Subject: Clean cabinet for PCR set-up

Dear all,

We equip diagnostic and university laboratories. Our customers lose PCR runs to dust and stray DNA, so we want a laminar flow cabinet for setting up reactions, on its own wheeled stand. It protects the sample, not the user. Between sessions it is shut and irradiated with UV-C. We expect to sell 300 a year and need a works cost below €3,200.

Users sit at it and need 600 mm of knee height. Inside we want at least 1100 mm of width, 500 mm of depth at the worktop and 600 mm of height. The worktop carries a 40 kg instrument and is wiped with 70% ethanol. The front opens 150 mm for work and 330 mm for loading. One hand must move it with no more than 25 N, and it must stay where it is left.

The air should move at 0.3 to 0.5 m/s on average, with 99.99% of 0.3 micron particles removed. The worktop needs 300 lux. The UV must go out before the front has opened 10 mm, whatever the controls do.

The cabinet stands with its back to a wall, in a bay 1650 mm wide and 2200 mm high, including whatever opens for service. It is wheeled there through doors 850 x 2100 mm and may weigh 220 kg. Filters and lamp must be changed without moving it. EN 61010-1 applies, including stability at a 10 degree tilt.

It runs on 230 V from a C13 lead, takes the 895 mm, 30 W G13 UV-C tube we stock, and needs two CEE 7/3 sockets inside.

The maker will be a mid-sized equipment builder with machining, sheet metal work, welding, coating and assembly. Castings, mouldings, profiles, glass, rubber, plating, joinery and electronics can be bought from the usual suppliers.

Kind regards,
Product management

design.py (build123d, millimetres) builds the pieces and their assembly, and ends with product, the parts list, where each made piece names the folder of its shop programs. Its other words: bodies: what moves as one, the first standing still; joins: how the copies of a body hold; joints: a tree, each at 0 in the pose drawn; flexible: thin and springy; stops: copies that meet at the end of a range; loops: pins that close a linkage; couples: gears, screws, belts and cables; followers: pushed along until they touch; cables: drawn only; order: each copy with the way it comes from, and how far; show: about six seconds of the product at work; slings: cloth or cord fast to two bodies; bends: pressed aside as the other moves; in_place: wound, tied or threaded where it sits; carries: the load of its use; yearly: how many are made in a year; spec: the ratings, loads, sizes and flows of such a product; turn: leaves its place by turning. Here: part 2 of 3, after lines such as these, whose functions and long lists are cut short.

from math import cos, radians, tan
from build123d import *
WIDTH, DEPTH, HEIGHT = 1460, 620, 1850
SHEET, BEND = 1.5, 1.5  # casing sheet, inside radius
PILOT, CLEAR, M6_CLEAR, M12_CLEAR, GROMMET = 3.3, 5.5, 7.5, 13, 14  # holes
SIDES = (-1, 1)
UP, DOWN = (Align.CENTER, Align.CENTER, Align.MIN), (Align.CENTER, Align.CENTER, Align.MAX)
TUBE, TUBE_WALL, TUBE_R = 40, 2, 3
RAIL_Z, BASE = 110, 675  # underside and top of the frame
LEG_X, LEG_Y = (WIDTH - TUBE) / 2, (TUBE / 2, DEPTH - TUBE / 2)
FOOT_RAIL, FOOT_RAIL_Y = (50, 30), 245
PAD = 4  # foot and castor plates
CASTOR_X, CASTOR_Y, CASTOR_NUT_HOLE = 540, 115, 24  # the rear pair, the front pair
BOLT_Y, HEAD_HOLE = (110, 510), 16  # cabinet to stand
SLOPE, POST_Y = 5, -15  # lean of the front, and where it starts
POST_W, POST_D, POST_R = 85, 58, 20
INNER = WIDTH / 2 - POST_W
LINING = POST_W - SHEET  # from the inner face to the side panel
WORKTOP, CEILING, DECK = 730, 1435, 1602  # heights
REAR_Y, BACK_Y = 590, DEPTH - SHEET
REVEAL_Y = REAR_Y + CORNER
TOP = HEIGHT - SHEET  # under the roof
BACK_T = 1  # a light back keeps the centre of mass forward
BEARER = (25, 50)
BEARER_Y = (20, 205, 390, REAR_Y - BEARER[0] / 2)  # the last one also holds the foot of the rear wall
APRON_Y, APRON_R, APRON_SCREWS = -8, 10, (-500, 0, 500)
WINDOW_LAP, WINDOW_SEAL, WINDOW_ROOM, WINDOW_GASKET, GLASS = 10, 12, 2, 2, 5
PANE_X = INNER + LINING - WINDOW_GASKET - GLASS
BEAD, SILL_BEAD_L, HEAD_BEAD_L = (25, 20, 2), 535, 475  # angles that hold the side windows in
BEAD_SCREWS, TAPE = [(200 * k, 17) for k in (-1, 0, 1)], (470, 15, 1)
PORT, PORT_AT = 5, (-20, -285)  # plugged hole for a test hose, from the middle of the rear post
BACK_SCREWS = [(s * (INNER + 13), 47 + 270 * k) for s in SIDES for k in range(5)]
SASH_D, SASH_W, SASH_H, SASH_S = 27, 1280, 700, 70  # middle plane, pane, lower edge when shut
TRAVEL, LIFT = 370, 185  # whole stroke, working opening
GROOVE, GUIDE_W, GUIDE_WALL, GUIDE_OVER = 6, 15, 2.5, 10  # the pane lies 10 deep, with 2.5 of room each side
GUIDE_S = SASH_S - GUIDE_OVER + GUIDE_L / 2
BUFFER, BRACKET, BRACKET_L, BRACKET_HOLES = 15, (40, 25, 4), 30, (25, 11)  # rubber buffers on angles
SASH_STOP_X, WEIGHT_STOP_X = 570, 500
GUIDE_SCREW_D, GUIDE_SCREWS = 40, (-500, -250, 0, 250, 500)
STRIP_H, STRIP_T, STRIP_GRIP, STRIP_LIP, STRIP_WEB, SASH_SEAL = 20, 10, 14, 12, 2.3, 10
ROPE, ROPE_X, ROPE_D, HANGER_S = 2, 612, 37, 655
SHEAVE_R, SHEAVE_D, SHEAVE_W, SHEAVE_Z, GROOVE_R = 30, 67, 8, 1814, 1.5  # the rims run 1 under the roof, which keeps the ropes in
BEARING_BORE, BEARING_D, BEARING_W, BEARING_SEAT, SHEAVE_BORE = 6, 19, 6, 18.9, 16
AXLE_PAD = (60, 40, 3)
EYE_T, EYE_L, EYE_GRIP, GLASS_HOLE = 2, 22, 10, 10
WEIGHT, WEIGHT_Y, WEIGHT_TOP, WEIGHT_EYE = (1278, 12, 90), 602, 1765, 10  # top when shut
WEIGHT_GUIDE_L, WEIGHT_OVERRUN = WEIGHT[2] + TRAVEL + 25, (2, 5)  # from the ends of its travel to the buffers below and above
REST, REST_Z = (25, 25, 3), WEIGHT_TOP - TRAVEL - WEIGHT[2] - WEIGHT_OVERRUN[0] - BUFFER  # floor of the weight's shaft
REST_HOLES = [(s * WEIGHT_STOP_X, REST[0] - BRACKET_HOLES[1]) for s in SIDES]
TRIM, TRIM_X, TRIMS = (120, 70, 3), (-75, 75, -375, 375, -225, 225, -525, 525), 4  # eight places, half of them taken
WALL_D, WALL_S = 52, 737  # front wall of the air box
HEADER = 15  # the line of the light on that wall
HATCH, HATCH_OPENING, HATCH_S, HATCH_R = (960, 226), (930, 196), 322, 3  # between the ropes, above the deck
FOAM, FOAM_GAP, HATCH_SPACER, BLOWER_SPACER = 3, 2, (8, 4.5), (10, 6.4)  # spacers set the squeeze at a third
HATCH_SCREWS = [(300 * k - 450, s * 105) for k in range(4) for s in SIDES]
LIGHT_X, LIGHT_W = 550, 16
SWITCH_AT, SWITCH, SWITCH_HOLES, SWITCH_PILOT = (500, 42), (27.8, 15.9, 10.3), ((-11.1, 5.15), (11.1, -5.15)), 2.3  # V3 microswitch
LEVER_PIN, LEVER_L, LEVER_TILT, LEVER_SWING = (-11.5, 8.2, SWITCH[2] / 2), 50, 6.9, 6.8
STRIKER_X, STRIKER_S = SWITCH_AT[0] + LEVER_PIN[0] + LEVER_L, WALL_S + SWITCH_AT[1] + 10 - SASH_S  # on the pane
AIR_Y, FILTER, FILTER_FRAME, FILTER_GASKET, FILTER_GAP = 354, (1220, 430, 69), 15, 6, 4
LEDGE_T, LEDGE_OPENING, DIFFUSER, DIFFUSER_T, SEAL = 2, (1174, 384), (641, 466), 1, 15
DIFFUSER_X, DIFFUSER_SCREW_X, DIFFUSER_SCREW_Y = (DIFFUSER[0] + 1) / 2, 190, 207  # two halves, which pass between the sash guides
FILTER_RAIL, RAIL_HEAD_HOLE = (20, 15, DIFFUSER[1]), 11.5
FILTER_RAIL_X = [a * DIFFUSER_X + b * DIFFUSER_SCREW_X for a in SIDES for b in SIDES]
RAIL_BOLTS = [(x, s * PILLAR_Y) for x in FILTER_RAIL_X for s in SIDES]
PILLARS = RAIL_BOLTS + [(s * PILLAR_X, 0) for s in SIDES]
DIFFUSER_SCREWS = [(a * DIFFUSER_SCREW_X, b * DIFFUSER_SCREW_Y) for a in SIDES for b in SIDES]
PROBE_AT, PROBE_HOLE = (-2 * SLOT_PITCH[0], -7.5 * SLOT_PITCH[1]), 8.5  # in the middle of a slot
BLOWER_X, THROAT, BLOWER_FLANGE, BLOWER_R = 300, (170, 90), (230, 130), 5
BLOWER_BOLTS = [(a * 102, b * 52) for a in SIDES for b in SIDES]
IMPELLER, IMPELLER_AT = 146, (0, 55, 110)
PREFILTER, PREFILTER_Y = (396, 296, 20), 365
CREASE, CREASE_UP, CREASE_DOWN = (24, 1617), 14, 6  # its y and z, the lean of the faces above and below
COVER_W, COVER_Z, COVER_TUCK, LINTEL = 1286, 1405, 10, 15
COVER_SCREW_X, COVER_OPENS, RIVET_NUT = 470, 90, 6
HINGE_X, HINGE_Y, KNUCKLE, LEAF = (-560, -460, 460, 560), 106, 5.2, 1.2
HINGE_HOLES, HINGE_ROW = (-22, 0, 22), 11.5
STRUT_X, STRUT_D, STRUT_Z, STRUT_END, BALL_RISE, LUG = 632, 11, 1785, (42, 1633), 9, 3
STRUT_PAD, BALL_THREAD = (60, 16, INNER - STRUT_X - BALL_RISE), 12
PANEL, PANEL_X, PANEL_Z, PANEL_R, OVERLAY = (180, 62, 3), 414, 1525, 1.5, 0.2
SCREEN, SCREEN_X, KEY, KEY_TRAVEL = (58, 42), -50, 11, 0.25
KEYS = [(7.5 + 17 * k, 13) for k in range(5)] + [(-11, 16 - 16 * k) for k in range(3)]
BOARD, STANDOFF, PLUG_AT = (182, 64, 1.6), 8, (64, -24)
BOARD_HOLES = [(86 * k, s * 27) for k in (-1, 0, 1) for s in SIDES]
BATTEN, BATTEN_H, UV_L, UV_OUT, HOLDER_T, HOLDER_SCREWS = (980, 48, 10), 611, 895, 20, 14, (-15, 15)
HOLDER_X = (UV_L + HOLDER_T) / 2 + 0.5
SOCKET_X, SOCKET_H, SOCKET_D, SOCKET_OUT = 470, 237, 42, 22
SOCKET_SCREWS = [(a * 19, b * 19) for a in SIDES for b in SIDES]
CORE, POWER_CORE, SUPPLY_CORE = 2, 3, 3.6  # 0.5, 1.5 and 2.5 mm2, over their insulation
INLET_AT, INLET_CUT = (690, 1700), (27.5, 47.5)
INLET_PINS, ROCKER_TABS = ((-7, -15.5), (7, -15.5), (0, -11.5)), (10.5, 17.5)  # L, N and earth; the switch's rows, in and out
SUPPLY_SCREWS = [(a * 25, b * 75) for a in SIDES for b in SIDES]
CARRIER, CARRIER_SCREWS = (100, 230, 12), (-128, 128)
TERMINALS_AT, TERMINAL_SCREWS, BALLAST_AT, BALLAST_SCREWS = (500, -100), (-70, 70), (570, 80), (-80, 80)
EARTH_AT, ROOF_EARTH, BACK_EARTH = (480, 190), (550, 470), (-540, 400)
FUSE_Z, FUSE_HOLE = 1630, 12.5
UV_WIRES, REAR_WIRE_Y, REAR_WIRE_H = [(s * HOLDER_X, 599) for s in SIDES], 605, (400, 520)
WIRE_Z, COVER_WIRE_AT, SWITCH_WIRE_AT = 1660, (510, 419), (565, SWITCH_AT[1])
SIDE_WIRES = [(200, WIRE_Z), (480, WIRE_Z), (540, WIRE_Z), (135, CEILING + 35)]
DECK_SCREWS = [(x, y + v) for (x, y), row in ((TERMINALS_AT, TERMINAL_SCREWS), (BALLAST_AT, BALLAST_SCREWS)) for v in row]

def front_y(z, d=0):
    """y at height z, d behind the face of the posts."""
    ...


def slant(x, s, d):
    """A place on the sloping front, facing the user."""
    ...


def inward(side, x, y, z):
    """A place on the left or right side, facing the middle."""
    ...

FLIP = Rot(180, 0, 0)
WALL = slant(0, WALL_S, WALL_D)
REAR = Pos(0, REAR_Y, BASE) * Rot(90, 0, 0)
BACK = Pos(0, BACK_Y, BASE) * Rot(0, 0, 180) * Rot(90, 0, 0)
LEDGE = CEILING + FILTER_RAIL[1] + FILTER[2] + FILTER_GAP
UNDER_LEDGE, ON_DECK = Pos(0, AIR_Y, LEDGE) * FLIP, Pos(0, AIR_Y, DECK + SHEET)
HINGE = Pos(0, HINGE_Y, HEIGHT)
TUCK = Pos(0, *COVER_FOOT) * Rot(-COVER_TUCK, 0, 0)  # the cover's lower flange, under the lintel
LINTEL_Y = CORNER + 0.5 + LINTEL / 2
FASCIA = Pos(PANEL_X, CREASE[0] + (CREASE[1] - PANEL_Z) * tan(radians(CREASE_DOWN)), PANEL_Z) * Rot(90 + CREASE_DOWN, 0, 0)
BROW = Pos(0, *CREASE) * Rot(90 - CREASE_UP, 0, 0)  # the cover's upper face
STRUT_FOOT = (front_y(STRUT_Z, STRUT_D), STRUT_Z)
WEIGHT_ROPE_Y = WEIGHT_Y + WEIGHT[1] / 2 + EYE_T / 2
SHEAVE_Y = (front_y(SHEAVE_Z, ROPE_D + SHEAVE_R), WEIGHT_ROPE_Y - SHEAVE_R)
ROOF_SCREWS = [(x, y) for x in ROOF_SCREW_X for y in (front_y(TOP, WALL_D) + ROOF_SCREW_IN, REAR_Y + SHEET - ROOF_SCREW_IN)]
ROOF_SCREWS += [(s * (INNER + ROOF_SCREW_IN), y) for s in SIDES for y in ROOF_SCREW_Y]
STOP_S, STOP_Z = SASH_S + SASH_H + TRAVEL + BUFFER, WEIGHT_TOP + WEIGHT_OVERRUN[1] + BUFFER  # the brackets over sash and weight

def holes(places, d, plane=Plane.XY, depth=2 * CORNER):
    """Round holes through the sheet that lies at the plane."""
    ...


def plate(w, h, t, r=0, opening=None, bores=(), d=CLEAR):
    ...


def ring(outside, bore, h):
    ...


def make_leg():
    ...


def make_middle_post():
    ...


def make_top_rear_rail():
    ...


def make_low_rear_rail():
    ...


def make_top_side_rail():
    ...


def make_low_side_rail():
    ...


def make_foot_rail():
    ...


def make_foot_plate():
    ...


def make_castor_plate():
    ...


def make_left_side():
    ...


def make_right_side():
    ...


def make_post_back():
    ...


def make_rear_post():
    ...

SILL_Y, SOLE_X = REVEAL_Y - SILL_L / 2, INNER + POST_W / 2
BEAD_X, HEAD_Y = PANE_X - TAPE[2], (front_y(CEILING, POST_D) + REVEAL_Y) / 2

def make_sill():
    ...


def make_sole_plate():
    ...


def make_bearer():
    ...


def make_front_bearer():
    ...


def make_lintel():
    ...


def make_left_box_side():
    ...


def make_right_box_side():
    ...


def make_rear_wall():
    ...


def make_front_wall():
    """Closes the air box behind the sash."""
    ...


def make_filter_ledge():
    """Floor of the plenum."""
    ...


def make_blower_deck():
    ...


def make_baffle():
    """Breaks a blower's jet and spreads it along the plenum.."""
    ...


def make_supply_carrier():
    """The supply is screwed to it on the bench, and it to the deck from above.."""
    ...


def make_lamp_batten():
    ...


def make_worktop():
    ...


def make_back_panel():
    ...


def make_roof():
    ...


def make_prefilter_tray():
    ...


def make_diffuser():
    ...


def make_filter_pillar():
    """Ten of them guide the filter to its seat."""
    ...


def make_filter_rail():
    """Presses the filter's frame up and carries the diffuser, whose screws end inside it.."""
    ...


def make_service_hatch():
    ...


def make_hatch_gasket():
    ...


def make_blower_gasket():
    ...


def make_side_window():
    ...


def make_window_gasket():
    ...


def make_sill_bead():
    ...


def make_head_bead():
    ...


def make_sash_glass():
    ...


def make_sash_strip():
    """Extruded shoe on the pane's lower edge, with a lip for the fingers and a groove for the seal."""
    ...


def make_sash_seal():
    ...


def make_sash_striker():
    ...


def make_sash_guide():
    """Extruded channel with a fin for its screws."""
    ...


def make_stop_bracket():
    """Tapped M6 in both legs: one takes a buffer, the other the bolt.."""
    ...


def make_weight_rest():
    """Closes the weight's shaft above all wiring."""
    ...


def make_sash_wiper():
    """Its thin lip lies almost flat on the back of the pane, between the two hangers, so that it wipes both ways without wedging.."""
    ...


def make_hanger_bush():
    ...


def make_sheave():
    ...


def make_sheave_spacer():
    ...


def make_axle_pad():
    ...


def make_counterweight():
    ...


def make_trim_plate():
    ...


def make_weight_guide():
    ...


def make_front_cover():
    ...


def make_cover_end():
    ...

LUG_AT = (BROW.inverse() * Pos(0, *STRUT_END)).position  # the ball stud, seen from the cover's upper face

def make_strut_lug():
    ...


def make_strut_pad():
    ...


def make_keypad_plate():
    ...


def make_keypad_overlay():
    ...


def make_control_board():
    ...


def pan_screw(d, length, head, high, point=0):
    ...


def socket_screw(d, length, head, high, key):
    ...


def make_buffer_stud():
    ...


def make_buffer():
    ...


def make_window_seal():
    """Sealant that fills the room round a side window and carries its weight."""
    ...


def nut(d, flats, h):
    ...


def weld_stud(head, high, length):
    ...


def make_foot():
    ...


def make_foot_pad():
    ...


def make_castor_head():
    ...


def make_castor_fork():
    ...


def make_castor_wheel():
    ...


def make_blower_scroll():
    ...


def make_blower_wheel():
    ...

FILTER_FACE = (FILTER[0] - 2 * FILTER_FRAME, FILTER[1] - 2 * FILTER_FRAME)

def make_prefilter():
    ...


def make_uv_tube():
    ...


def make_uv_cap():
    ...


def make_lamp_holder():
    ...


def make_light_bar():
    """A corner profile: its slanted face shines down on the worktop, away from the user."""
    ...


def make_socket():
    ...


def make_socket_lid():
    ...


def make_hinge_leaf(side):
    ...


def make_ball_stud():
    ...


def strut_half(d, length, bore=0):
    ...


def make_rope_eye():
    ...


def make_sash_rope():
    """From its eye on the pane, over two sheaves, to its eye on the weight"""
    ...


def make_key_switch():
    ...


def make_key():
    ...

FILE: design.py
def make_display():
    with BuildPart() as display:
        Box(SCREEN[0] + 6, SCREEN[1] + 6, 5.5, align=UP)
        Box(SCREEN[0] - 1, SCREEN[1] - 1, STANDOFF + PANEL[2] - 0.5, align=UP)
    return display.part


def make_airflow_sensor():
    with BuildPart() as probe:
        with BuildSketch():
            RegularPolygon(6, 6, major_radius=False)
        extrude(amount=8)
        Cylinder(4, 20, align=DOWN)
    return probe.part


SWITCH_TABS = (Pos(-9, -SWITCH[1] / 2, SWITCH[2] / 2) * Rot(90, 0, 0), Pos(SWITCH[0] / 2, -1.5, SWITCH[2] / 2) * Rot(90, 90, 0))  # common, normally open


def make_sash_switch():
    with BuildPart() as switch:
        add(plate(*SWITCH, 1, bores=SWITCH_HOLES, d=3.1))
        with Locations(*[Pos(LEVER_PIN) * Pos(0, 0, s * (SWITCH[2] / 2 - 1.2)) for s in SIDES]):
            Box(3, 2, 2.4)  # ears for the lever's pin
        with Locations(LEVER_PIN):
            Cylinder(0.8, SWITCH[2] - 2, mode=Mode.SUBTRACT)
        with Locations(*SWITCH_TABS, Pos(0, 6) * SWITCH_TABS[1]):
            Box(0.5, 4.8, 8, align=UP)
    return switch.part


def make_switch_lever():
    with BuildPart() as lever:
        Cylinder(0.7, SWITCH[2] - 2.2)
        with Locations(Rot(0, 0, LEVER_TILT) * Pos(LEVER_L / 2, 0.65)):
            Box(LEVER_L, 0.5, 4.4)
    return lever.part


def make_power_supply():
    with BuildPart() as supply:
        with Locations((0, -8.5)):
            Box(124, 208, 41, align=UP)
        Box(124, 225, 17, align=UP)  # terminals on the step
        holes(SUPPLY_SCREWS, 4, depth=8)
    return supply.part


def lugged_box(w, h, screws):
    with BuildPart() as unit:
        add(plate(w, 2 * screws[1] + 14, 2, bores=[(0, y) for y in screws], d=4.8))
        Box(w, 2 * screws[1] - 18, h, align=UP)
    return unit.part


def make_inlet():
    with BuildPart() as inlet:
        add(plate(31, 51.5, 3, 2))
        Box(INLET_CUT[0] - 0.4, INLET_CUT[1] - 0.4, 24, align=DOWN)
        with BuildSketch(Plane.XZ):  # snaps
            Polygon((-14.75, -SHEET - 0.1), (-13.25, -SHEET - 7), (13.25, -SHEET - 7), (14.75, -SHEET - 0.1), align=None)
        extrude(amount=4, both=True)
        with Locations((0, -13.5, 3)):
            Box(24.6, 16.6, 16.5, align=DOWN, mode=Mode.SUBTRACT)
        with Locations((0, 0, -13.5)), Locations(*INLET_PINS):
            Box(2, 4, 15, align=UP)  # C14 pins
        with Locations((0, 0, -24)), Locations(*INLET_PINS, *[(4 * s, y) for s in SIDES for y in ROCKER_TABS]):
            Box(0.8, 4.8, 8, align=DOWN)  # tabs
        with Locations((0, 14, 3)):
            Box(19.2, 13, 9, align=DOWN, mode=Mode.SUBTRACT)  # the rocker's well
    return inlet.part


def make_rocker():
    with BuildPart() as rocker:
        with BuildSketch(Plane.XZ):
            Polygon((-8.8, 3.2), (-8.2, -3), (8.2, -3), (8.8, 3.2), (0, 1.8), align=None)
        extrude(amount=6.3, both=True)
    return rocker.part


def make_fuse_holder():
    with BuildPart() as holder:
        Cylinder(7.5, 6, align=UP)
        Cylinder(FUSE_HOLE / 2 - 0.15, 36, align=DOWN)
        with BuildSketch(Plane.XZ):  # snaps
            Polygon((-6.9, -SHEET - 0.1), (-5.5, -SHEET - 7), (5.5, -SHEET - 7), (6.9, -SHEET - 0.1), align=None)
        extrude(amount=1.5, both=True)
    return holder.part


def make_cable_clip():
    with BuildPart() as clip:
        Box(19, 19, 1.5, align=UP)
        Box(10, 10, 10, align=UP)
        with Locations((0, 0, 5)):
            Cylinder(3, 10, rotation=(90, 0, 0), mode=Mode.SUBTRACT)
    return clip.part


def rubber_grommet(hole, bore=0):
    with BuildPart() as grommet:
        Cylinder(hole / 2, SHEET, align=DOWN)
        with Locations((0, 0, 0.75), (0, 0, -SHEET - 0.75)):
            Cylinder(hole / 2 + 2, 1.5)
        if bore:
            Hole(bore / 2)
    return grommet.part


def make_earth_lug():
    with BuildPart() as lug:
        add(ring(12, 6.4, 1))
        with Locations((11, 0)):
            Box(14, 4, 1, align=UP)
        with Locations((16, 0, 2.5)):
            Cylinder(2.4, 11, rotation=(0, 90, 0))
    return lug.part


# ---- Where the copies stand

CORNERS = [Pos(s * LEG_X, y) for y in LEG_Y for s in SIDES]
CASTORS = [Pos(s * LEG_X, CASTOR_Y, RAIL_Z - PAD) * Rot(0, 0, -90) for s in SIDES] + [Pos(s * CASTOR_X, LEG_Y[1], RAIL_Z - PAD) * Rot(0, 0, 90 - 90 * s) for s in SIDES]
BOLTS = [Pos(s * LEG_X, y, BASE) for s in SIDES for y in BOLT_Y]
SHEAVES = [inward(s, ROPE_X, y, SHEAVE_Z) for s in SIDES for y in SHEAVE_Y]
SASH = slant(0, SASH_S + LIFT, SASH_D)
HANGERS = [SASH * Pos(s * ROPE_X, HANGER_S) for s in SIDES]
SASH_EYES = [at * Pos(0, 0, SASH_D - ROPE_D) for at in HANGERS]
WEIGHT_EYES = [Pos(s * ROPE_X, WEIGHT_ROPE_Y, WEIGHT_TOP - LIFT - WEIGHT_EYE) * Rot(90, 0, 0) for s in SIDES]
TRIM_PLATES = [Pos(x, WEIGHT_Y + WEIGHT[1] / 2, WEIGHT_TOP - LIFT - WEIGHT[2] / 2) * Rot(-90, 0, 0) for x in TRIM_X[:TRIMS]]
GUIDES = [slant(s * INNER, GUIDE_S, SASH_D) * Rot(-90, 0, 0) * Rot(0, -90 * s, 0) for s in SIDES]
HANGING = Rot(0, 180, 0) * Rot(-90, 0, 0)
SASH_STOPS = [slant(s * SASH_STOP_X, STOP_S, WALL_D) * HANGING for s in SIDES]
WEIGHT_STOPS = [Pos(s * WEIGHT_STOP_X, REAR_Y + SHEET, STOP_Z) * HANGING for s in SIDES]
LONG_LEG, SHORT_LEG = Pos(0, BRACKET_HOLES[0]), Pos(0, 0, BRACKET_HOLES[1]) * Rot(-90, 0, 0)
REST_AT = Pos(0, REAR_Y + SHEET + REST[0], REST_Z) * FLIP
STRUT_PADS = [Pos(0, *STRUT_FOOT) * Rot(-SLOPE, 0, 0) * inward(s, INNER, 0, 0) for s in SIDES]
WEIGHT_GUIDES = [inward(s, INNER - SHEET, WEIGHT_Y, REST_Z + WEIGHT_GUIDE_L / 2) for s in SIDES]
BUFFERS = [at * LONG_LEG for at in SASH_STOPS] + [at * SHORT_LEG for at in WEIGHT_STOPS] + [REST_AT * Pos(*at) for at in REST_HOLES]
STOP_BOLTS = [at * SHORT_LEG for at in SASH_STOPS] + [at * LONG_LEG for at in WEIGHT_STOPS]
SILL_BEADS = [Pos(s * BEAD_X, SILL_Y, WORKTOP) * Rot(0, 0, 90 * s) for s in SIDES]
HEAD_BEADS = [Pos(s * BEAD_X, HEAD_Y, CEILING) * Rot(0, 0, 90 * s) * Rot(0, 180, 0) for s in SIDES]
REAR_POSTS = [Pos(s * (INNER + LINING / 2), REVEAL_Y + SHEET / 2, (BASE + CEILING) / 2) * Rot(90, 90 - 90 * s, 0) * Pos(0, 0, -SHEET / 2) for s in SIDES]
BLOWERS = [ON_DECK * Pos(s * BLOWER_X, -IMPELLER_AT[1], FOAM_GAP) for s in SIDES]
SUPPLY = ON_DECK * Pos(0, 0, CARRIER[2] + SHEET)
DIFFUSERS = [Pos(s * DIFFUSER_X, AIR_Y, CEILING - DIFFUSER_T) for s in SIDES]
PROBE = DIFFUSERS[0] * Pos(*PROBE_AT, DIFFUSER_T)
SASH_SWITCH = WALL * Pos(*SWITCH_AT)
TRAYS = [Pos(s * BLOWER_X, PREFILTER_Y, TOP - PREFILTER[2] - SHEET) for s in SIDES]
HATCH_AT = WALL * Pos(0, HATCH_S, FOAM_GAP)
LIGHT = WALL * Pos(0, HEADER, -SHEET) * FLIP
HOLDERS = [REAR * Pos(s * HOLDER_X, BATTEN_H, BATTEN[2]) * Rot(0, 0, 90 - 90 * s) for s in SIDES]
UV = REAR * Pos(0, BATTEN_H, BATTEN[2] + UV_OUT)
SOCKETS = [REAR * Pos(s * SOCKET_X, SOCKET_H) for s in SIDES]
INLET = BACK * Pos(-INLET_AT[0], INLET_AT[1] - BASE)
EARTHS = [ON_DECK * Pos(*EARTH_AT), Pos(*ROOF_EARTH, TOP) * Rot(0, 180, 0), BACK * Pos(*BACK_EARTH) * Rot(0, 180, 0)]
EARTH_LUGS = EARTHS + [EARTHS[0] * Pos(0, 0, 6.2 + k) * Rot(0, 0, -90 * k) for k in range(4)]  # the inlet's lug has a nut of its own
FUSE = BACK * Pos(-INLET_AT[0], FUSE_Z - BASE)
CLIPS = [at * Pos(0, 0, -SHEET) * FLIP for at in (BROW * Pos(PANEL_X, 20), BROW * Pos(PANEL_X, 170), WALL * Pos(*COVER_WIRE_AT) * Pos(0, -70))]
ON_BOARD = FASCIA * Pos(0, 0, -STANDOFF)
COVER_SCREWS = [TUCK * Pos(s * COVER_SCREW_X, LINTEL_Y) * FLIP for s in SIDES]
STRUT_WAY = (Vector(0, *STRUT_END) - Vector(0, *STRUT_FOOT)).normalized()
STRUT_TUBES = [Plane((s * STRUT_X, *STRUT_FOOT), STRUT_WAY, (-s, 0, 0)).location for s in SIDES]
STRUT_RODS = [Plane((s * STRUT_X, *STRUT_END), -STRUT_WAY, (s, 0, 0)).location for s in SIDES]
ACROSS = Rot(90, 90, 0)  # stands a flat piece in the side plane: its x runs back, its y up
GROMMETS = [inward(1, INNER, *at) for at in SIDE_WIRES] + [inward(1, INNER - SHEET, REAR_WIRE_Y, BASE + h) for h in REAR_WIRE_H]
GROMMETS += [WALL * Pos(*at) for at in (COVER_WIRE_AT, SWITCH_WIRE_AT)] + [REAR * Pos(*at) for at in UV_WIRES]

if __name__ == "__main__":
    leg, foot_plate, castor_plate, foot, foot_pad = make_leg(), make_foot_plate(), make_castor_plate(), make_foot(), make_foot_pad()
    top_side_rail, low_side_rail, bearer, tray = make_top_side_rail(), make_low_side_rail(), make_bearer(), make_prefilter_tray()
    castor_head, castor_fork, castor_wheel = make_castor_head(), make_castor_fork(), make_castor_wheel()
    sheave, spacer, buffer, grommet, stud = make_sheave(), make_sheave_spacer(), make_buffer(), rubber_grommet(GROMMET, 10), weld_stud(7.5, 1, 15)
    key_switch, key, eye, ball_stud, diffuser = make_key_switch(), make_key(), make_rope_eye(), make_ball_stud(), make_diffuser()
    screw, bolt = pan_screw(4.2, 9.5, 8, 3.4, 3.3), socket_screw(6, 12, 10, 6, 5)
    weld_nut_12, weld_nut_6, nut_6 = nut(12, 19, 10), nut(6, 11, 5), nut(6, 10, 5.2)
    assembly = Compound(children=[
        *[at * Pos(0, 0, (RAIL_Z + BASE) / 2) * Rot(0, 90, 0) * leg for at in CORNERS],  # Leg
        *[Pos(s * LEG_X, DEPTH / 2, BASE - TUBE / 2) * Rot(0, 0, 90) * top_side_rail for s in SIDES],  # Top side rail
        *[Pos(s * LEG_X, DEPTH / 2, RAIL_Z + TUBE / 2) * Rot(0, 0, 90) * low_side_rail for s in SIDES],  # Low side rail
        Pos(0, LEG_Y[1], BASE - TUBE / 2) * make_top_rear_rail(),  # Top rear rail-1
        Pos(0, LEG_Y[1], RAIL_Z + TUBE / 2) * make_low_rear_rail(),  # Low rear rail-1
        Pos(0, LEG_Y[1], (RAIL_Z + BASE) / 2) * Rot(0, 90, 0) * make_middle_post(),  # Middle post-1
        Pos(0, FOOT_RAIL_Y, RAIL_Z + TUBE / 2 + 2) * make_foot_rail(),  # Foot rail-1
        *[at * Pos(0, 0, RAIL_Z - PAD) * foot_plate for at in CORNERS],  # Foot plate
        *[at * castor_plate for at in CASTORS],  # Castor plate
        *[at * Pos(0, 0, RAIL_Z) * weld_nut_12 for at in CORNERS],  # Weld nut M12
        *[at * Pos(0, 0, PAD) * weld_nut_12 for at in CASTORS],  # Weld nut M12
        *[at * foot for at in CORNERS],  # Levelling foot
        *[at * foot_pad for at in CORNERS],  # Foot pad
        *[at * Pos(0, 0, RAIL_Z - PAD) * FLIP * nut(12, 18, 6) for at in CORNERS],  # Lock nut
        *[at * castor_head for at in CASTORS],  # Castor head
        *[at * castor_fork for at in CASTORS],  # Castor fork
        *[at * castor_wheel for at in CASTORS],  # Castor wheel

        Pos(-WIDTH / 2, 0, BASE) * make_left_side(),  # Left side-1
        Pos(WIDTH / 2, 0, BASE) * make_right_side(),  # Right side-1
        *[slant(s * (INNER + POST_W / 2), (CEILING - BASE) / 2 + 11, POST_D) * make_post_back() for s in SIDES],  # Post back
        *[at * make_rear_post() for at in REAR_POSTS],  # Rear post
        *[at * Pos(*PORT_AT, SHEET) * rubber_grommet(PORT) for at in REAR_POSTS],  # Port plug
        *[Pos(s * INNER, SILL_Y, BASE) * Rot(0, 0, 90 - 90 * s) * make_sill() for s in SIDES],  # Sill
        *[Pos(s * SOLE_X, DEPTH / 2, BASE) * Rot(0, 0, 90 - 90 * s) * make_sole_plate() for s in SIDES],  # Sole plate
        Pos(-INNER, 0, CEILING) * make_left_box_side(),  # Left box side-1
        Pos(INNER, 0, CEILING) * make_right_box_side(),  # Right box side-1
        REAR * make_rear_wall(),  # Rear wall-1
        WALL * make_front_wall(),  # Front wall-1
        Pos(0, AIR_Y, LEDGE) * make_filter_ledge(),  # Filter ledge-1
        Pos(0, AIR_Y, DECK) * make_blower_deck(),  # Blower deck-1
        *[at * Pos(0, 0, -FOAM_GAP - SHEET) * FLIP * make_baffle() for at in BLOWERS],  # Baffle
        REST_AT * make_weight_rest(),  # Weight rest-1
        REAR * Pos(0, BATTEN_H, BATTEN[2]) * FLIP * make_lamp_batten(),  # Lamp batten-1
        Pos(0, BEARER_Y[0], WORKTOP - SHEET - BEARER[1] / 2) * make_front_bearer(),  # Front bearer-1
        *[Pos(0, y, WORKTOP - SHEET - BEARER[1] / 2) * bearer for y in BEARER_Y[1:]],  # Bearer
        TUCK * Pos(0, LINTEL_Y, SHEET + LINTEL / 2) * make_lintel(),  # Lintel-1
        *[at * Pos(0, 0, SHEET) * weld_nut_6 for at in BOLTS],  # Weld nut M6
        *[at * Pos(0, 0, ROPE_X - INNER - SHEET - AXLE_PAD[2]) * FLIP * weld_nut_6 for at in SHEAVES],  # Weld nut M6
        *[at * Pos(0, 0, -SHEET) * FLIP * weld_nut_6 for at in STRUT_PADS],  # Weld nut M6
        *[at * Pos(x, y, -FOAM_GAP - SHEET) * FLIP * weld_nut_6 for at in BLOWERS for x, y in BLOWER_BOLTS],  # Weld nut M6
        *[at * Pos(0, 0, ROPE_X - INNER - SHEET) * FLIP * make_axle_pad() for at in SHEAVES],  # Axle pad
        *[at * make_strut_pad() for at in STRUT_PADS],  # Strut pad
        *[UNDER_LEDGE * Pos(*at) * stud for at in PILLARS],  # Weld stud
        *[at * Pos(0, 0, -t - 2) * weld_stud(14, 2, 20) for at, t in zip(EARTHS, (SHEET, SHEET, BACK_T))],  # Earth stud
        *[at * Pos(0, 0, -TUBE_WALL) * FLIP * bolt for at in BOLTS],  # Stand bolt

        Pos(0, 0, WORKTOP) * make_worktop(),  # Worktop-1
        *[Pos(x, BEARER_Y[0], WORKTOP - BEARER[1] - 2 * SHEET) * FLIP * screw for x in APRON_SCREWS],  # Worktop screw
        *[Pos(s * (INNER + LINING - WINDOW_GASKET / 2) - WINDOW_GASKET / 2, DEPTH / 2, (WORKTOP + CEILING) / 2) * ACROSS * make_window_gasket() for s in SIDES],  # Window gasket
        *[Pos(s * (PANE_X + GLASS / 2) - GLASS / 2, DEPTH / 2, (WORKTOP + CEILING) / 2) * ACROSS * make_side_window() for s in SIDES],  # Side window
        *[Pos(s * (PANE_X + (GLASS + WINDOW_GASKET) / 2), DEPTH / 2, (WORKTOP + CEILING) / 2) * ACROSS * make_window_seal() for s in SIDES],  # Window seal
        *[at * make_sill_bead() for at in SILL_BEADS],  # Sill bead
        *[at * make_head_bead() for at in HEAD_BEADS],  # Head bead
        *[at * Pos(*hole, BEAD[2]) * screw for at in SILL_BEADS + HEAD_BEADS for hole in BEAD_SCREWS],  # Bead screw
        BACK * make_back_panel(),  # Back panel-1
        *[BACK * Pos(x, h, BACK_T) * screw for x, h in BACK_SCREWS],  # Back screw
        Pos(0, 0, TOP) * make_roof(),  # Roof-1
        *[Pos(x, y, HEIGHT) * screw for x, y in ROOF_SCREWS],  # Roof screw
        *[at * tray for at in TRAYS],  # Prefilter tray
        *[at * Pos(0, 0, SHEET) * make_prefilter() for at in TRAYS],  # Prefilter

        *[at * FLIP * make_blower_gasket() for at in BLOWERS],  # Blower gasket
        *[at * Pos(x, y) * FLIP * ring(*BLOWER_SPACER, FOAM_GAP) for at in BLOWERS for x, y in BLOWER_BOLTS],  # Blower spacer
        *[at * make_blower_scroll() for at in BLOWERS],  # Blower
        *[at * Pos(IMPELLER_AT) * make_blower_wheel() for at in BLOWERS],  # Blower wheel
        *[at * Pos(x, y, SHEET) * bolt for at in BLOWERS for x, y in BLOWER_BOLTS],  # Blower bolt
        UNDER_LEDGE * Pos(0, 0, FILTER_GAP) * plate(*FILTER, opening=FILTER_FACE),  # HEPA frame-1
        UNDER_LEDGE * Pos(0, 0, FILTER_GAP + 5) * plate(*FILTER_FACE, FILTER[2] - 10),  # HEPA filter-1
        UNDER_LEDGE * Pos(0, 0, FILTER_GAP - FILTER_GASKET) * plate(*FILTER[:2], FILTER_GASKET, opening=FILTER_FACE),  # HEPA gasket-1
        *[UNDER_LEDGE * Pos(*at) * make_filter_pillar() for at in PILLARS],  # Filter pillar
        *[Pos(x, AIR_Y, CEILING + FILTER_RAIL[1] / 2) * Rot(0, 0, 90) * make_filter_rail() for x in FILTER_RAIL_X],  # Filter rail
        *[UNDER_LEDGE * Pos(*at, FILTER_GAP + FILTER[2] + TUBE_WALL) * bolt for at in RAIL_BOLTS],  # Rail bolt
        *[Pos(s * (INNER - SEAL / 2), y, LEDGE) * FLIP * plate(SEAL, SEAL, 3) for s in SIDES for y in (front_y(LEDGE, WALL_D + SHEET) + SEAL / 2, REAR_Y - SEAL / 2)],  # Corner seal
        *[at * diffuser for at in DIFFUSERS],  # Diffuser
        *[at * Pos(*hole) * FLIP * screw for at in DIFFUSERS for hole in DIFFUSER_SCREWS],  # Diffuser screw
        HATCH_AT * make_service_hatch(),  # Service hatch-1
        HATCH_AT * FLIP * make_hatch_gasket(),  # Hatch gasket-1
        *[HATCH_AT * Pos(x, s) * FLIP * ring(*HATCH_SPACER, FOAM_GAP) for x, s in HATCH_SCREWS],  # Hatch spacer
        *[HATCH_AT * Pos(x, s, SHEET) * screw for x, s in HATCH_SCREWS],  # Hatch screw

        *[at * make_sash_guide() for at in GUIDES],  # Sash guide
        *[at * Pos(s, GUIDE_SCREW_D - SASH_D, GUIDE_WALL) * screw for at in GUIDES for s in GUIDE_SCREWS],  # Guide screw
        *[at * buffer for at in BUFFERS],  # Buffer
        *[at * make_buffer_stud() for at in BUFFERS],  # Buffer stud
        *[at * make_stop_bracket() for at in SASH_STOPS + WEIGHT_STOPS],  # Stop bracket
        *[at * Pos(0, 0, -SHEET) * FLIP * bolt for at in STOP_BOLTS],  # Stop bolt
        WALL * make_sash_wiper(),  # Sash wiper-1
        SASH * Pos(0, 0, -GLASS / 2) * make_sash_glass(),  # Sash glass-1
        SASH * make_sash_strip(),  # Sash strip-1
        SASH * Pos(0, -STRIP_WEB - SASH_SEAL / 2, -GLASS / 2) * make_sash_seal(),  # Sash seal-1
        SASH * Pos(STRIKER_X, STRIKER_S) * make_sash_striker(),  # Sash striker-1
        *[at * Pos(0, 0, -GLASS / 2) * make_hanger_bush() for at in HANGERS],  # Hanger bush
        *[at * Pos(0, 0, GLASS / 2) * ring(15, 5.3, 1) for at in HANGERS],  # Hanger washer
        *[at * Pos(0, 0, GLASS / 2 + 1) * socket_screw(5, 20, 9.5, 2.75, 3) for at in HANGERS],  # Hanger bolt
        *[at * Pos(0, 0, SASH_D - ROPE_D - EYE_T / 2) * FLIP * nut(5, 8, 4.7) for at in HANGERS],  # Hanger nut
        *[at * eye for at in SASH_EYES + WEIGHT_EYES],  # Rope eye
        *[Pos(s * ROPE_X, 0) * make_sash_rope() for s in SIDES],  # Sash rope
        *[at * FLIP * Pos(0, 0, EYE_T / 2) * socket_screw(5, 10, 9.5, 2.75, 3) for at in WEIGHT_EYES],  # Weight screw
        Pos(0, WEIGHT_Y, WEIGHT_TOP - LIFT) * make_counterweight(),  # Counterweight-1
        *[at * make_trim_plate() for at in TRIM_PLATES],  # Trim plate
        *[at * Pos(0, 0, TRIM[2]) * socket_screw(5, 10, 9.5, 2.75, 3) for at in TRIM_PLATES],  # Weight screw
        *[at * plate(*TAPE) for at in WEIGHT_GUIDES],  # Foam tape
        *[at * Pos(0, 0, BEAD[1] / 2) * Rot(90, 0, 0) * plate(*TAPE) for at in SILL_BEADS + HEAD_BEADS],  # Foam tape
        *[at * Pos(0, 0, TAPE[2]) * make_weight_guide() for at in WEIGHT_GUIDES],  # Weight guide
        *[at * sheave for at in SHEAVES],  # Sheave
        *[at * Pos(0, 0, -BEARING_W / 2) * ring(10.2, BEARING_BORE, BEARING_W) for at in SHEAVES],  # Bearing inner ring
        *[at * Pos(0, 0, -BEARING_W / 2) * ring(BEARING_D, 10.4, BEARING_W) for at in SHEAVES],  # Bearing outer ring
        *[at * Pos(0, 0, ROPE_X - INNER) * spacer for at in SHEAVES],  # Sheave spacer
        *[at * Pos(0, 0, BEARING_W / 2) * socket_screw(6, 50, 10, 6, 5) for at in SHEAVES],  # Sheave bolt

        HINGE * make_front_cover(),  # Front cover-1
        *[Pos(s * (COVER_W - SHEET) / 2 - SHEET / 2, *CREASE) * ACROSS * make_cover_end() for s in SIDES],  # Cover end
        *[BROW * Pos(s * (STRUT_X - BALL_RISE - LUG / 2) + LUG / 2, LUG_AT.Y, LUG_AT.Z) * Rot(0, -90, 90) * make_strut_lug() for s in SIDES],  # Strut lug
        *[HINGE * Pos(u, 0) * make_hinge_leaf(1) for u in HINGE_X],  # Fixed leaf
        *[HINGE * Pos(u, 0) * make_hinge_leaf(-1) for u in HINGE_X],  # Moving leaf
        *[HINGE * Pos(u + x, e * HINGE_ROW, LEAF) * screw for e in SIDES for u in HINGE_X for x in HINGE_HOLES],  # Hinge screw
        *[at * FLIP * Pos(0, 0, SHEET) * ring(RIVET_NUT, 4, 8) for at in COVER_SCREWS],  # Rivet nut
        *[at * pan_screw(4, 8, 8, 3.1) for at in COVER_SCREWS],  # Cover screw
        *[at * strut_half(15, 120, 6.2) for at in STRUT_TUBES],  # Gas spring tube
        *[at * strut_half(6, 115) for at in STRUT_RODS],  # Gas spring rod
        *[at * ball_stud for at in STRUT_TUBES + STRUT_RODS],  # Ball stud
        *[at * Pos(0, 0, -BALL_RISE - LUG) * FLIP * nut_6 for at in STRUT_RODS],  # Stud nut
        FASCIA * make_keypad_plate(),  # Keypad plate-1
        FASCIA * Pos(0, 0, PANEL[2]) * make_keypad_overlay(),  # Keypad overlay-1
        *[ON_BOARD * Pos(*at) * ring(4.2, 3, STANDOFF) for at in BOARD_HOLES],  # Standoff
        ON_BOARD * Pos(0, 0, -BOARD[2]) * make_control_board(),  # Control board-1
        *[ON_BOARD * Pos(*at, -BOARD[2]) * FLIP * pan_screw(3, 6, 5.6, 2.4) for at in BOARD_HOLES],  # Board screw
        ON_BOARD * Pos(SCREEN_X, 0) * make_display(),  # Display-1
        *[ON_BOARD * Pos(*at) * key_switch for at in KEYS],  # Key switch
        *[ON_BOARD * Pos(*at) * key for at in KEYS],  # Key

        UV * make_uv_tube(),  # UV tube-1
        *[UV * Rot(0, 90 * s, 0) * Pos(0, 0, UV_L / 2) * make_uv_cap() for s in SIDES],  # UV tube cap
        *[at * make_lamp_holder() for at in HOLDERS],  # Lamp holder
        *[at * Pos(0, y, 2.5) * screw for at in HOLDERS for y in HOLDER_SCREWS],  # Holder screw
        LIGHT * make_light_bar(),  # LED light-1
        *[LIGHT * Pos(s * LIGHT_X, 0, 2) * screw for s in SIDES],  # Light screw
        *[at * make_socket() for at in SOCKETS],  # Socket
        *[at * make_socket_lid() for at in SOCKETS],  # Socket lid
        *[at * Pos(x, y, 2.5) * screw for at in SOCKETS for x, y in SOCKET_SCREWS],  # Socket screw
        SASH_SWITCH * make_sash_switch(),  # Sash switch-1
        SASH_SWITCH * Pos(LEVER_PIN) * make_switch_lever(),  # Switch lever-1
        *[SASH_SWITCH * Pos(*at, SWITCH[2]) * pan_screw(2.9, 16, 5.5, 2.4, 2.3) for at in SWITCH_HOLES],  # Switch screw
        PROBE * make_airflow_sensor(),  # Airflow sensor-1
        PROBE * Pos(0, 0, -DIFFUSER_T) * FLIP * nut(8, 13, 4),  # Sensor nut-1
        ON_DECK * make_supply_carrier(),  # Supply carrier-1
        SUPPLY * make_power_supply(),  # Power supply-1
        *[SUPPLY * Pos(x, y, -SHEET) * FLIP * pan_screw(4, 5, 8, 3.1) for x, y in SUPPLY_SCREWS],  # Supply screw
        ON_DECK * Pos(*TERMINALS_AT) * lugged_box(22, 16, TERMINAL_SCREWS),  # Terminal strip-1
        ON_DECK * Pos(*BALLAST_AT) * lugged_box(40, 28, BALLAST_SCREWS),  # UV ballast-1
        *[ON_DECK * Pos(*at, 2) * screw for at in DECK_SCREWS],  # Deck screw
        *[ON_DECK * Pos(0, y, SHEET) * screw for y in CARRIER_SCREWS],  # Deck screw
        *[at * make_earth_lug() for at in EARTH_LUGS],  # Earth lug
        *[at * Pos(0, 0, 1) * nut_6 for at in EARTHS + EARTH_LUGS[-1:]],  # Earth nut
        FUSE * make_fuse_holder(),  # Fuse holder-1
        *[at * make_cable_clip() for at in CLIPS],  # Cable clip
        INLET * make_inlet(),  # Mains inlet-1
        INLET * Pos(0, 14, 2) * Rot(0, 9, 0) * make_rocker(),  # Mains rocker-1
        *[at * grommet for at in GROMMETS],  # Grommet
    ])


# ---- The product

def copies(piece, *numbers):
    return [f"{piece}-{n}" for n in numbers]


def each(piece, count, first=1):
    return copies(piece, *range(first, count + 1))

def point(place):
    return [round(v, 2) for v in place.position]


def way(place, x=0, y=0, z=1):
    return [round(v, 4) for v in (place * Pos(x, y, z)).position - place.position]


def made(material, finish, *names):
    return {name: {"folder": name.lower().replace(" ", "_"), "material": material, "finish": finish} for name in names}


def unit(name, material, finish, grams, *threads):
    return {"bought": name, "material": material, "finish": finish, "grams": grams, "threads": list(threads)}


def thread(male, d, pitch, start, end, x=0, y=0):
    return {"male": male, "d": d, "pitch": pitch, "from": [x, y, start], "to": [x, y, end]}


def put(names, direction, travel=40):
    return {"put": [names] if isinstance(names, str) else names, "from": direction, "travel": travel}


def pair(first, second, travel=40, direction=1):
    """A left and a right copy, each from its own side; from the middle if direction is -1."""
    return [put(first, [-direction, 0, 0], travel), put(second, [direction, 0, 0], travel)]


def joint(name, kind, on, place, axis=(0, 0, 1), **more):
    return {"name": name, "type": kind, "on": on, "moves": name, "at": point(place), "axis": way(place, *axis), **more}


def reach_in(names, *moves):
    return {"put": [names] if isinstance(names, str) else names, "path": [list(move) for move in moves]}


def under_sash(names, drop=80, sideways=0):
    return reach_in(names, (0, 0, -drop), (sideways, -42, 0), (0, 0, -550), (0, -650, 0))


def poles(*names):
    return [(POLES[name], ON_DECK * Pos(*TERMINALS_AT, 16) * Pos(0, 55 - 10 * list(POLES).index(name))) for name in names]


def loom(starts, route, end, pitch=8, d=CORE):
    """Cores from their terminals, along one route, to a row of terminals at the end."""
    row = [k - (len(starts) - 1) / 2 for k in range(len(starts))]
    return [{"d": d, "finish": f"{colour} plastic", "through": [
        ["frame", point(start), way(start)], *[["frame", [v + 0.6 * d * k for v in at], heading] for at, heading in route],
        ["frame", point(end * Pos(pitch * k, 0)), way(end, z=-1)]]} for k, (colour, start) in zip(row, starts)]


def down_duct(grommet):
    """Out of the air box, down the rear post, and in behind the rear wall."""
    turn = GROMMETS[grommet].position.Z + 30
    return [(point(GROMMETS[1]), RIGHT), *[([INNER + 30, REAR_WIRE_Y, z], BELOW) for z in (CEILING + 50, turn)], (point(GROMMETS[grommet]), LEFT)]


def to_holder(k):
    grommet = GROMMETS[8 + k]
    return down_duct(5) + [(point(grommet * Pos(20, -15, -12)), LEFT), (point(grommet), BEFORE), (point(grommet * Pos(0, 6, 4)), ABOVE)]


def act(name, moved, start, end, grip, at, by, curve):
    return {"act": name, "joint": moved, "from": start, "to": end, "grip": grip, "at": point(at), "by": by, "curve": curve, "source": "worked"}


def slide_sash(name, start, end, newtons=8):
    by = [["Sash glass-1", "Sash guide-1"], ["Sash glass-1", "Sash guide-2"], ["Sash glass-1", "Sash wiper-1"],
          *[[f"Sash rope-{(n + 1) // 2}", f"Sheave-{n}"] for n in range(1, 5)]]
    return act(name, "sash", start, end, "Sash strip-1", SASH * Pos(0, STRIP_GRIP - 1, STRIP_T / 2 + STRIP_LIP / 2), by,
               [[start, newtons + 2], [start + (end - start) / 20, newtons], [end, newtons]])


def press_key(name, n):
    return act(name, f"key {n}", 0, KEY_TRAVEL, f"Key-{n}", ON_BOARD * Pos(*KEYS[n - 1], STANDOFF + PANEL[2]), ["snap dome of the bought switch", "the overlay's foil"],
               [[0, 0.5], [0.15, 2.6], [0.2, 1.4], [KEY_TRAVEL, 3]])


def rope(k):
    """The line along which a sash rope runs as sash and weight move."""
    x, front, rear = SIDES[k] * ROPE_X, SHEAVE_Y[0], SHEAVE_Y[1]
    leaves = Pos(x, front, SHEAVE_Z) * Rot(-SLOPE, 0, 0) * Pos(0, -SHEAVE_R)
    return {"d": ROPE, "finish": "stainless steel", "through": [
        ["sash", point(SASH_EYES[k] * Pos(0, EYE_L)), UPHILL], ["frame", point(leaves), UPHILL],
        *[["frame", [x, y, SHEAVE_Z + SHEAVE_R], BEHIND] for y in (front, rear)],
        ["frame", [x, WEIGHT_ROPE_Y, SHEAVE_Z], BELOW], ["weight", point(WEIGHT_EYES[k] * Pos(0, EYE_L)), BELOW]]}


PAINT, STEEL = "#dcdddd paint", "zinc steel"
ABOVE, BELOW, BEFORE, BEHIND, LEFT, RIGHT = [0, 0, 1], [0, 0, -1], [0, -1, 0], [0, 1, 0], [-1, 0, 0], [1, 0, 0]
UPHILL, DOWNHILL, OUTWARD, INWARD = way(WALL, 0, 1, 0), way(WALL, 0, -1, 0), way(WALL), way(WALL, z=-1)
FASCIA_OUT, FASCIA_IN = way(FASCIA), way(FASCIA, z=-1)
CASTOR_UNIT, FOOT_UNIT = "castor 75 with threaded stem M12 x 25, 100 high, rubber wheel, 80 kg", "levelling foot M12 x 100, steel base 56, rubber pad, 400 kg"
BLOWER_UNIT = "double-inlet EC blower 146, 24 V 170 W, 500 m3/h at 480 Pa, speed input, thermal cut-out"  # 0.36 m/s takes 935 m3/h, at 450 Pa with spent filters
FILTER_UNIT, UV_UNIT = "HEPA filter panel H14 1220 x 430 x 69 with upstream gasket and face guards", "UV-C tube lamp 30 W, G13, 19 x 895"
STRUT_UNIT, HINGE_UNIT = "gas spring 6/15, stroke 90, length 245, 180 N, ball sockets", "butt hinge 60 x 40 x 1.2, steel, plain holes"
SOCKET_UNIT, KEY_UNIT = "panel socket CEE 7/3, 250 V 16 A, sprung lid, IP54", "tactile switch 6 x 6 with 11 mm key cap, 2.6 N"
INLET_UNIT = "IEC appliance inlet with switch and fuse, C14, 10 A, snap-in, 1.5 mm"
SWITCH_UNIT, BUFFER_UNIT = "snap-action microswitch, V3 size, hinged lever of 50, 250 V 10 A", "rubber foot with stud 20 x 15, M6 x 18, 17 kg"
ROPE_UNIT = "stainless wire rope 2 mm, 7 x 19, 1002 between the centres of two swaged M5 eyes, breaking load 2000 N"
RAILS = each("Top side rail", 2) + each("Low side rail", 2)
SKINS, BOX_SIDES = (["Left " + piece, "Right " + piece] for piece in ("side-1", "box side-1"))
SILLS, SOLES = each("Sill", 2), each("Sole plate", 2)
SHELVES, BEADS = ["Filter ledge-1", "Blower deck-1"], each("Sill bead", 2) + each("Head bead", 2)
POLES = {"L": "brown", "N": "blue", "24 V": "red", "0 V": "black", "fused": "red", "lamps": "orange", "UV": "purple", "light": "white", "speed": "grey",
         "sash": "yellow", "flow": "white"}
EARTH = [("green", at * Pos(21.5, 0, 2.5) * Rot(0, 90, 0)) for at in EARTH_LUGS]
MOTOR_LEADS = [at * Pos(IMPELLER_AT) * Rot(0, 90, 0) * Pos(0, 0, THROAT[0] / 2 + 1) for at in BLOWERS]
BALLAST_ENDS = [ON_DECK * Pos(*BALLAST_AT, 18) * Rot(-90 * s, 0, 0) * Pos(0, 0, BALLAST_SCREWS[1] - 9) for s in SIDES]
SOCKET_SIDES = [at * Pos(0, 0, -15) * Rot(0, 90, 0) for at in SOCKETS]
TO_INLET = [([525, 480, WIRE_Z], BEHIND), (point(GROMMETS[2]), RIGHT)]
BEHIND_BLOWER = [([x, 480, WIRE_Z], LEFT) for x in (440, 80)]
ABOVE_DIFFUSER = [(point(GROMMETS[0]), RIGHT), ([INNER + 30, 170, LEDGE], BELOW), (point(GROMMETS[3]), LEFT), ([600, 115, CEILING + 30], LEFT)]
TO_SWITCH = ABOVE_DIFFUSER + [(point(GROMMETS[7]), OUTWARD), (point(SASH_SWITCH * Pos(35, -14, 5)), LEFT)]

product = {
    "name": "Vertical laminar flow PCR cabinet on a stand",
    "yearly": 300,
    "pieces": {
        **made("mild steel S235", PAINT, "Leg", "Top side rail", "Low side rail", "Top rear rail", "Low rear rail", "Middle post", "Foot plate", "Castor plate",
               "Bearer", "Front bearer", "Lintel", "Strut lug", "Axle pad", "Strut pad", "Weight rest"),
        **made("steel DC01", PAINT, "Left side", "Right side", "Post back", "Rear post", "Sill", "Sole plate", "Left box side", "Right box side", "Rear wall",
               "Front wall", "Filter ledge", "Blower deck", "Baffle", "Lamp batten", "Back panel", "Roof", "Prefilter tray", "Service hatch", "Front cover", "Cover end"),
        **made("stainless steel 304", "stainless steel", "Foot rail", "Worktop", "Sash striker"),
        **made("galvanised steel DX51D", STEEL, "Supply carrier"),
        **made("mild steel S235", STEEL, "Stop bracket"),
        **made("mild steel S235", "grey paint", "Counterweight", "Trim plate"),
        **made("free-cutting steel 11SMnPb30", STEEL, "Sheave spacer", "Filter pillar"),
        **made("aluminium 5052-H32", "aluminium", "Diffuser"),
        **made("aluminium 6063-T6", "white paint", "Sash strip"),
        **made("aluminium 6063-T6", "aluminium", "Filter rail", "Sill bead", "Head bead"),
        **made("soda-lime glass", "clear", "Sash glass", "Side window"),  # safety glass to EN 12150, toughened after cutting and drilling
        **made("acetal (POM)", "white plastic", "Sheave", "Hanger bush"),
        **made("PVC", "grey plastic", "Sash guide", "Weight guide"),
        **made("rubber EPDM", "black rubber", "Window gasket", "Sash wiper"),
        **made("rubber EPDM", "white rubber", "Sash seal"),
        **made("foam", "black rubber", "Hatch gasket", "Blower gasket"),
        **made("ABS", "#39414e plastic", "Keypad plate"),
        "Keypad overlay": {"folder": "keypad_overlay", "material": "PET", "finish": "clear", "flexible": True},
        **made("FR4", "green plastic", "Control board"),
        **{f"{name} screw": {"bought": "TAPPING 4.2x9.5", "finish": "stainless steel", "material": "stainless steel 304"}
           for name in ("Worktop", "Back", "Roof", "Diffuser", "Hatch", "Guide", "Hinge", "Holder", "Light", "Socket", "Deck", "Bead")},
        # filter pillars, buffers, ball studs, their nuts, and the blower, sheave, hanger, stop and weight screws are set with thread lock
        **{name: {"bought": "ISO4032 M6"} for name in ("Stud nut", "Earth nut")},
        **{name: {"bought": size} for name, size in {
            "Lock nut": "ISO4035 M12", "Sensor nut": "ISO4035 M8", "Hanger nut": "ISO4032 M5", "Stand bolt": "ISO4762 M6x12", "Blower bolt": "ISO4762 M6x12",
            "Stop bolt": "ISO4762 M6x12", "Rail bolt": "ISO4762 M6x12", "Sheave bolt": "ISO4762 M6x50", "Switch screw": "TAPPING 2.9x16",
            "Hanger bolt": "ISO7380 M5x20", "Weight screw": "ISO7380 M5x10", "Cover screw": "ISO7045 M4x8", "Supply screw": "ISO7045 M4x5",
            "Board screw": "ISO7045 M3x6", "Bearing inner ring": "BEARING 626", "Bearing outer ring": "BEARING 626"}.items()},
        "Standoff": {"bought": "STANDOFF M3x8"},  # self-clinching, drawn without head and groove
        # weld nuts are drawn without pilot and projections, the rivet nut without its rim and bulge
        "Weld nut M12": unit("hexagon weld nut M12, DIN 929", "mild steel S235", PAINT, 14, thread(False, 12, 1.75, 0, 10)),
        "Weld nut M6": unit("hexagon weld nut M6, DIN 929", "mild steel S235", PAINT, 3, thread(False, 6, 1, 0, 5)),
        "Weld stud": unit("weld stud M6 x 16, ISO 13918 PT, steel 4.8, copper plated", "mild steel S235", "copper", 3, thread(True, 6, 1, 2, 16)),
        "Earth stud": unit("projection weld screw M6 x 20, DIN 34817", "mild steel S235", "copper", 6, thread(True, 6, 1, 3, 22)),
        "Rivet nut": unit("flush knurled insert nut M4, 6 x 8 as set, for a 2 mm wall", STEEL, STEEL, 1, thread(False, 4, 0.7, 0, 8)),
        "Levelling foot": unit(FOOT_UNIT, STEEL, "chrome", 190, thread(True, 12, 1.75, 30, 130)),
        "Foot pad": unit(FOOT_UNIT, "rubber", "black rubber", 12),
        "Castor head": unit(CASTOR_UNIT, STEEL, STEEL, 69, thread(True, 12, 1.75, 0, 25)),
        "Castor fork": unit(CASTOR_UNIT, STEEL, STEEL, 118),
        "Castor wheel": unit(CASTOR_UNIT, "rubber", "black rubber", 101),
        "Prefilter": unit("prefilter panel G3 396 x 296 x 20, washable polyester", "PET", "white plastic", 350),
        "Blower": unit(BLOWER_UNIT, STEEL, STEEL, 2300),
        "Blower wheel": unit(BLOWER_UNIT, STEEL, STEEL, 500),
        "HEPA frame": unit(FILTER_UNIT, "aluminium", "aluminium", 2400),
        "HEPA filter": unit(FILTER_UNIT, "glass fibre paper", "white", 3000),
        "HEPA gasket": unit(FILTER_UNIT, "foam", "black rubber", 40),
        "Buffer": unit(BUFFER_UNIT, "rubber", "black rubber", 4.3),
        "Buffer stud": unit(BUFFER_UNIT, STEEL, STEEL, 6.4, thread(True, 6, 1, 0, 18)),
        "Foam tape": unit("double-sided acrylic foam tape 15 x 1, from the roll", "foam", "grey plastic", 5),
        "Hatch spacer": unit("steel spacer ring 4.5 x 8 x 2", STEEL, STEEL, 0.5),
        "Blower spacer": unit("steel spacer ring 6.4 x 10 x 2", STEEL, STEEL, 0.7),
        "Corner seal": unit("neutral silicone sealant, from the cartridge", "silicone", "white plastic", 0.7),  # a bead all round the ledge, drawn at its corners
        "Window seal": unit("neutral glazing silicone, from the cartridge", "silicone", "grey rubber", 48),
        "Cable clip": unit("self-adhesive cable clamp for 6 mm, base 19 x 19", "PA6", "white plastic", 1.5),
        "Fuse holder": unit("snap-in panel fuse holder 5 x 20 for a 12.5 hole, with fuse T4 A, 250 V", "PA6", "black plastic", 7),  # feeds board, lamps and sensor
        "Hanger washer": unit("nylon washer 5.3 x 15 x 1", "PA6", "white plastic", 0.2),
        "Sash rope": {**unit(ROPE_UNIT, "stainless steel 316 wire rope", "stainless steel", 15), "flexible": True},
        "Rope eye": unit(ROPE_UNIT, "stainless steel 316", "stainless steel", 3),
        "Fixed leaf": unit(HINGE_UNIT, STEEL, STEEL, 17),
        "Moving leaf": unit(HINGE_UNIT, STEEL, STEEL, 13),
        "Gas spring tube": unit(STRUT_UNIT, "mild steel S235", "black paint", 66),
        "Gas spring rod": unit(STRUT_UNIT, "steel C35", "chrome", 34),
        "Ball stud": unit(STRUT_UNIT, STEEL, STEEL, 6, thread(True, 6, 1, -BALL_RISE, -BALL_RISE - BALL_THREAD)),
        "Display": unit("graphic LCD module 128 x 96, I2C, 5 V 0.2 W", "glass", "#9fd4f5 plastic", 30),
        "Key switch": unit(KEY_UNIT, "PA6", "black plastic", 0.3),
        "Key": unit(KEY_UNIT, "acetal (POM)", "#596272 plastic", 0.6),
        "UV tube": unit(UV_UNIT, "quartz glass", "#cfd3d8 plastic", 100),
        "UV tube cap": unit(UV_UNIT, "PBT-GF30", "white plastic", 12),
        "Lamp holder": unit("lamp holder G13, twist lock, UV-proof, 250 V 2 A", "PBT-GF30", "white plastic", 10),
        "LED light": unit("LED light bar 24 V 18 W, 2200 lm, 45 degree corner profile, 1116 x 16 x 16", "aluminium", "white plastic", 220),
        "Socket": unit(SOCKET_UNIT, "PA6", "#3aa0d8 plastic", 40),
        "Socket lid": unit(SOCKET_UNIT, "PA6", "#3aa0d8 plastic", 8),
        "Sash switch": unit(SWITCH_UNIT, "pbt", "black plastic", 6.1),
        "Switch lever": unit(SWITCH_UNIT, "stainless steel 304", "stainless steel", 1),
        "Airflow sensor": unit("thermal air speed sensor M8, 24 V 0.3 W, output 0 to 5 V", "PA6", "black plastic", 10, thread(True, 8, 1.25, 0, -20)),
        "Power supply": unit("switch-mode supply, 230 V to 24 V 600 W, metal case 225 x 124 x 41", "aluminium", "aluminium", 980, *[thread(False, 4, 0.7, 0, 4, x, y) for x, y in SUPPLY_SCREWS]),
        "Terminal strip": unit("terminal strip, 12 poles, 4 mm2, 450 V, 32 A, with end lugs", "PA6", "white plastic", 60),
        "UV ballast": unit("electronic ballast 24 V for a 30 W UV-C tube", "aluminium", "white paint", 180),
        "Earth lug": unit("cable lug M6 for 2.5 mm2", "copper", "tin", 1.5),
        "Mains inlet": unit(INLET_UNIT, "PA6", "black plastic", 27),  # its T10 A fuse leaves 8 A for the two sockets
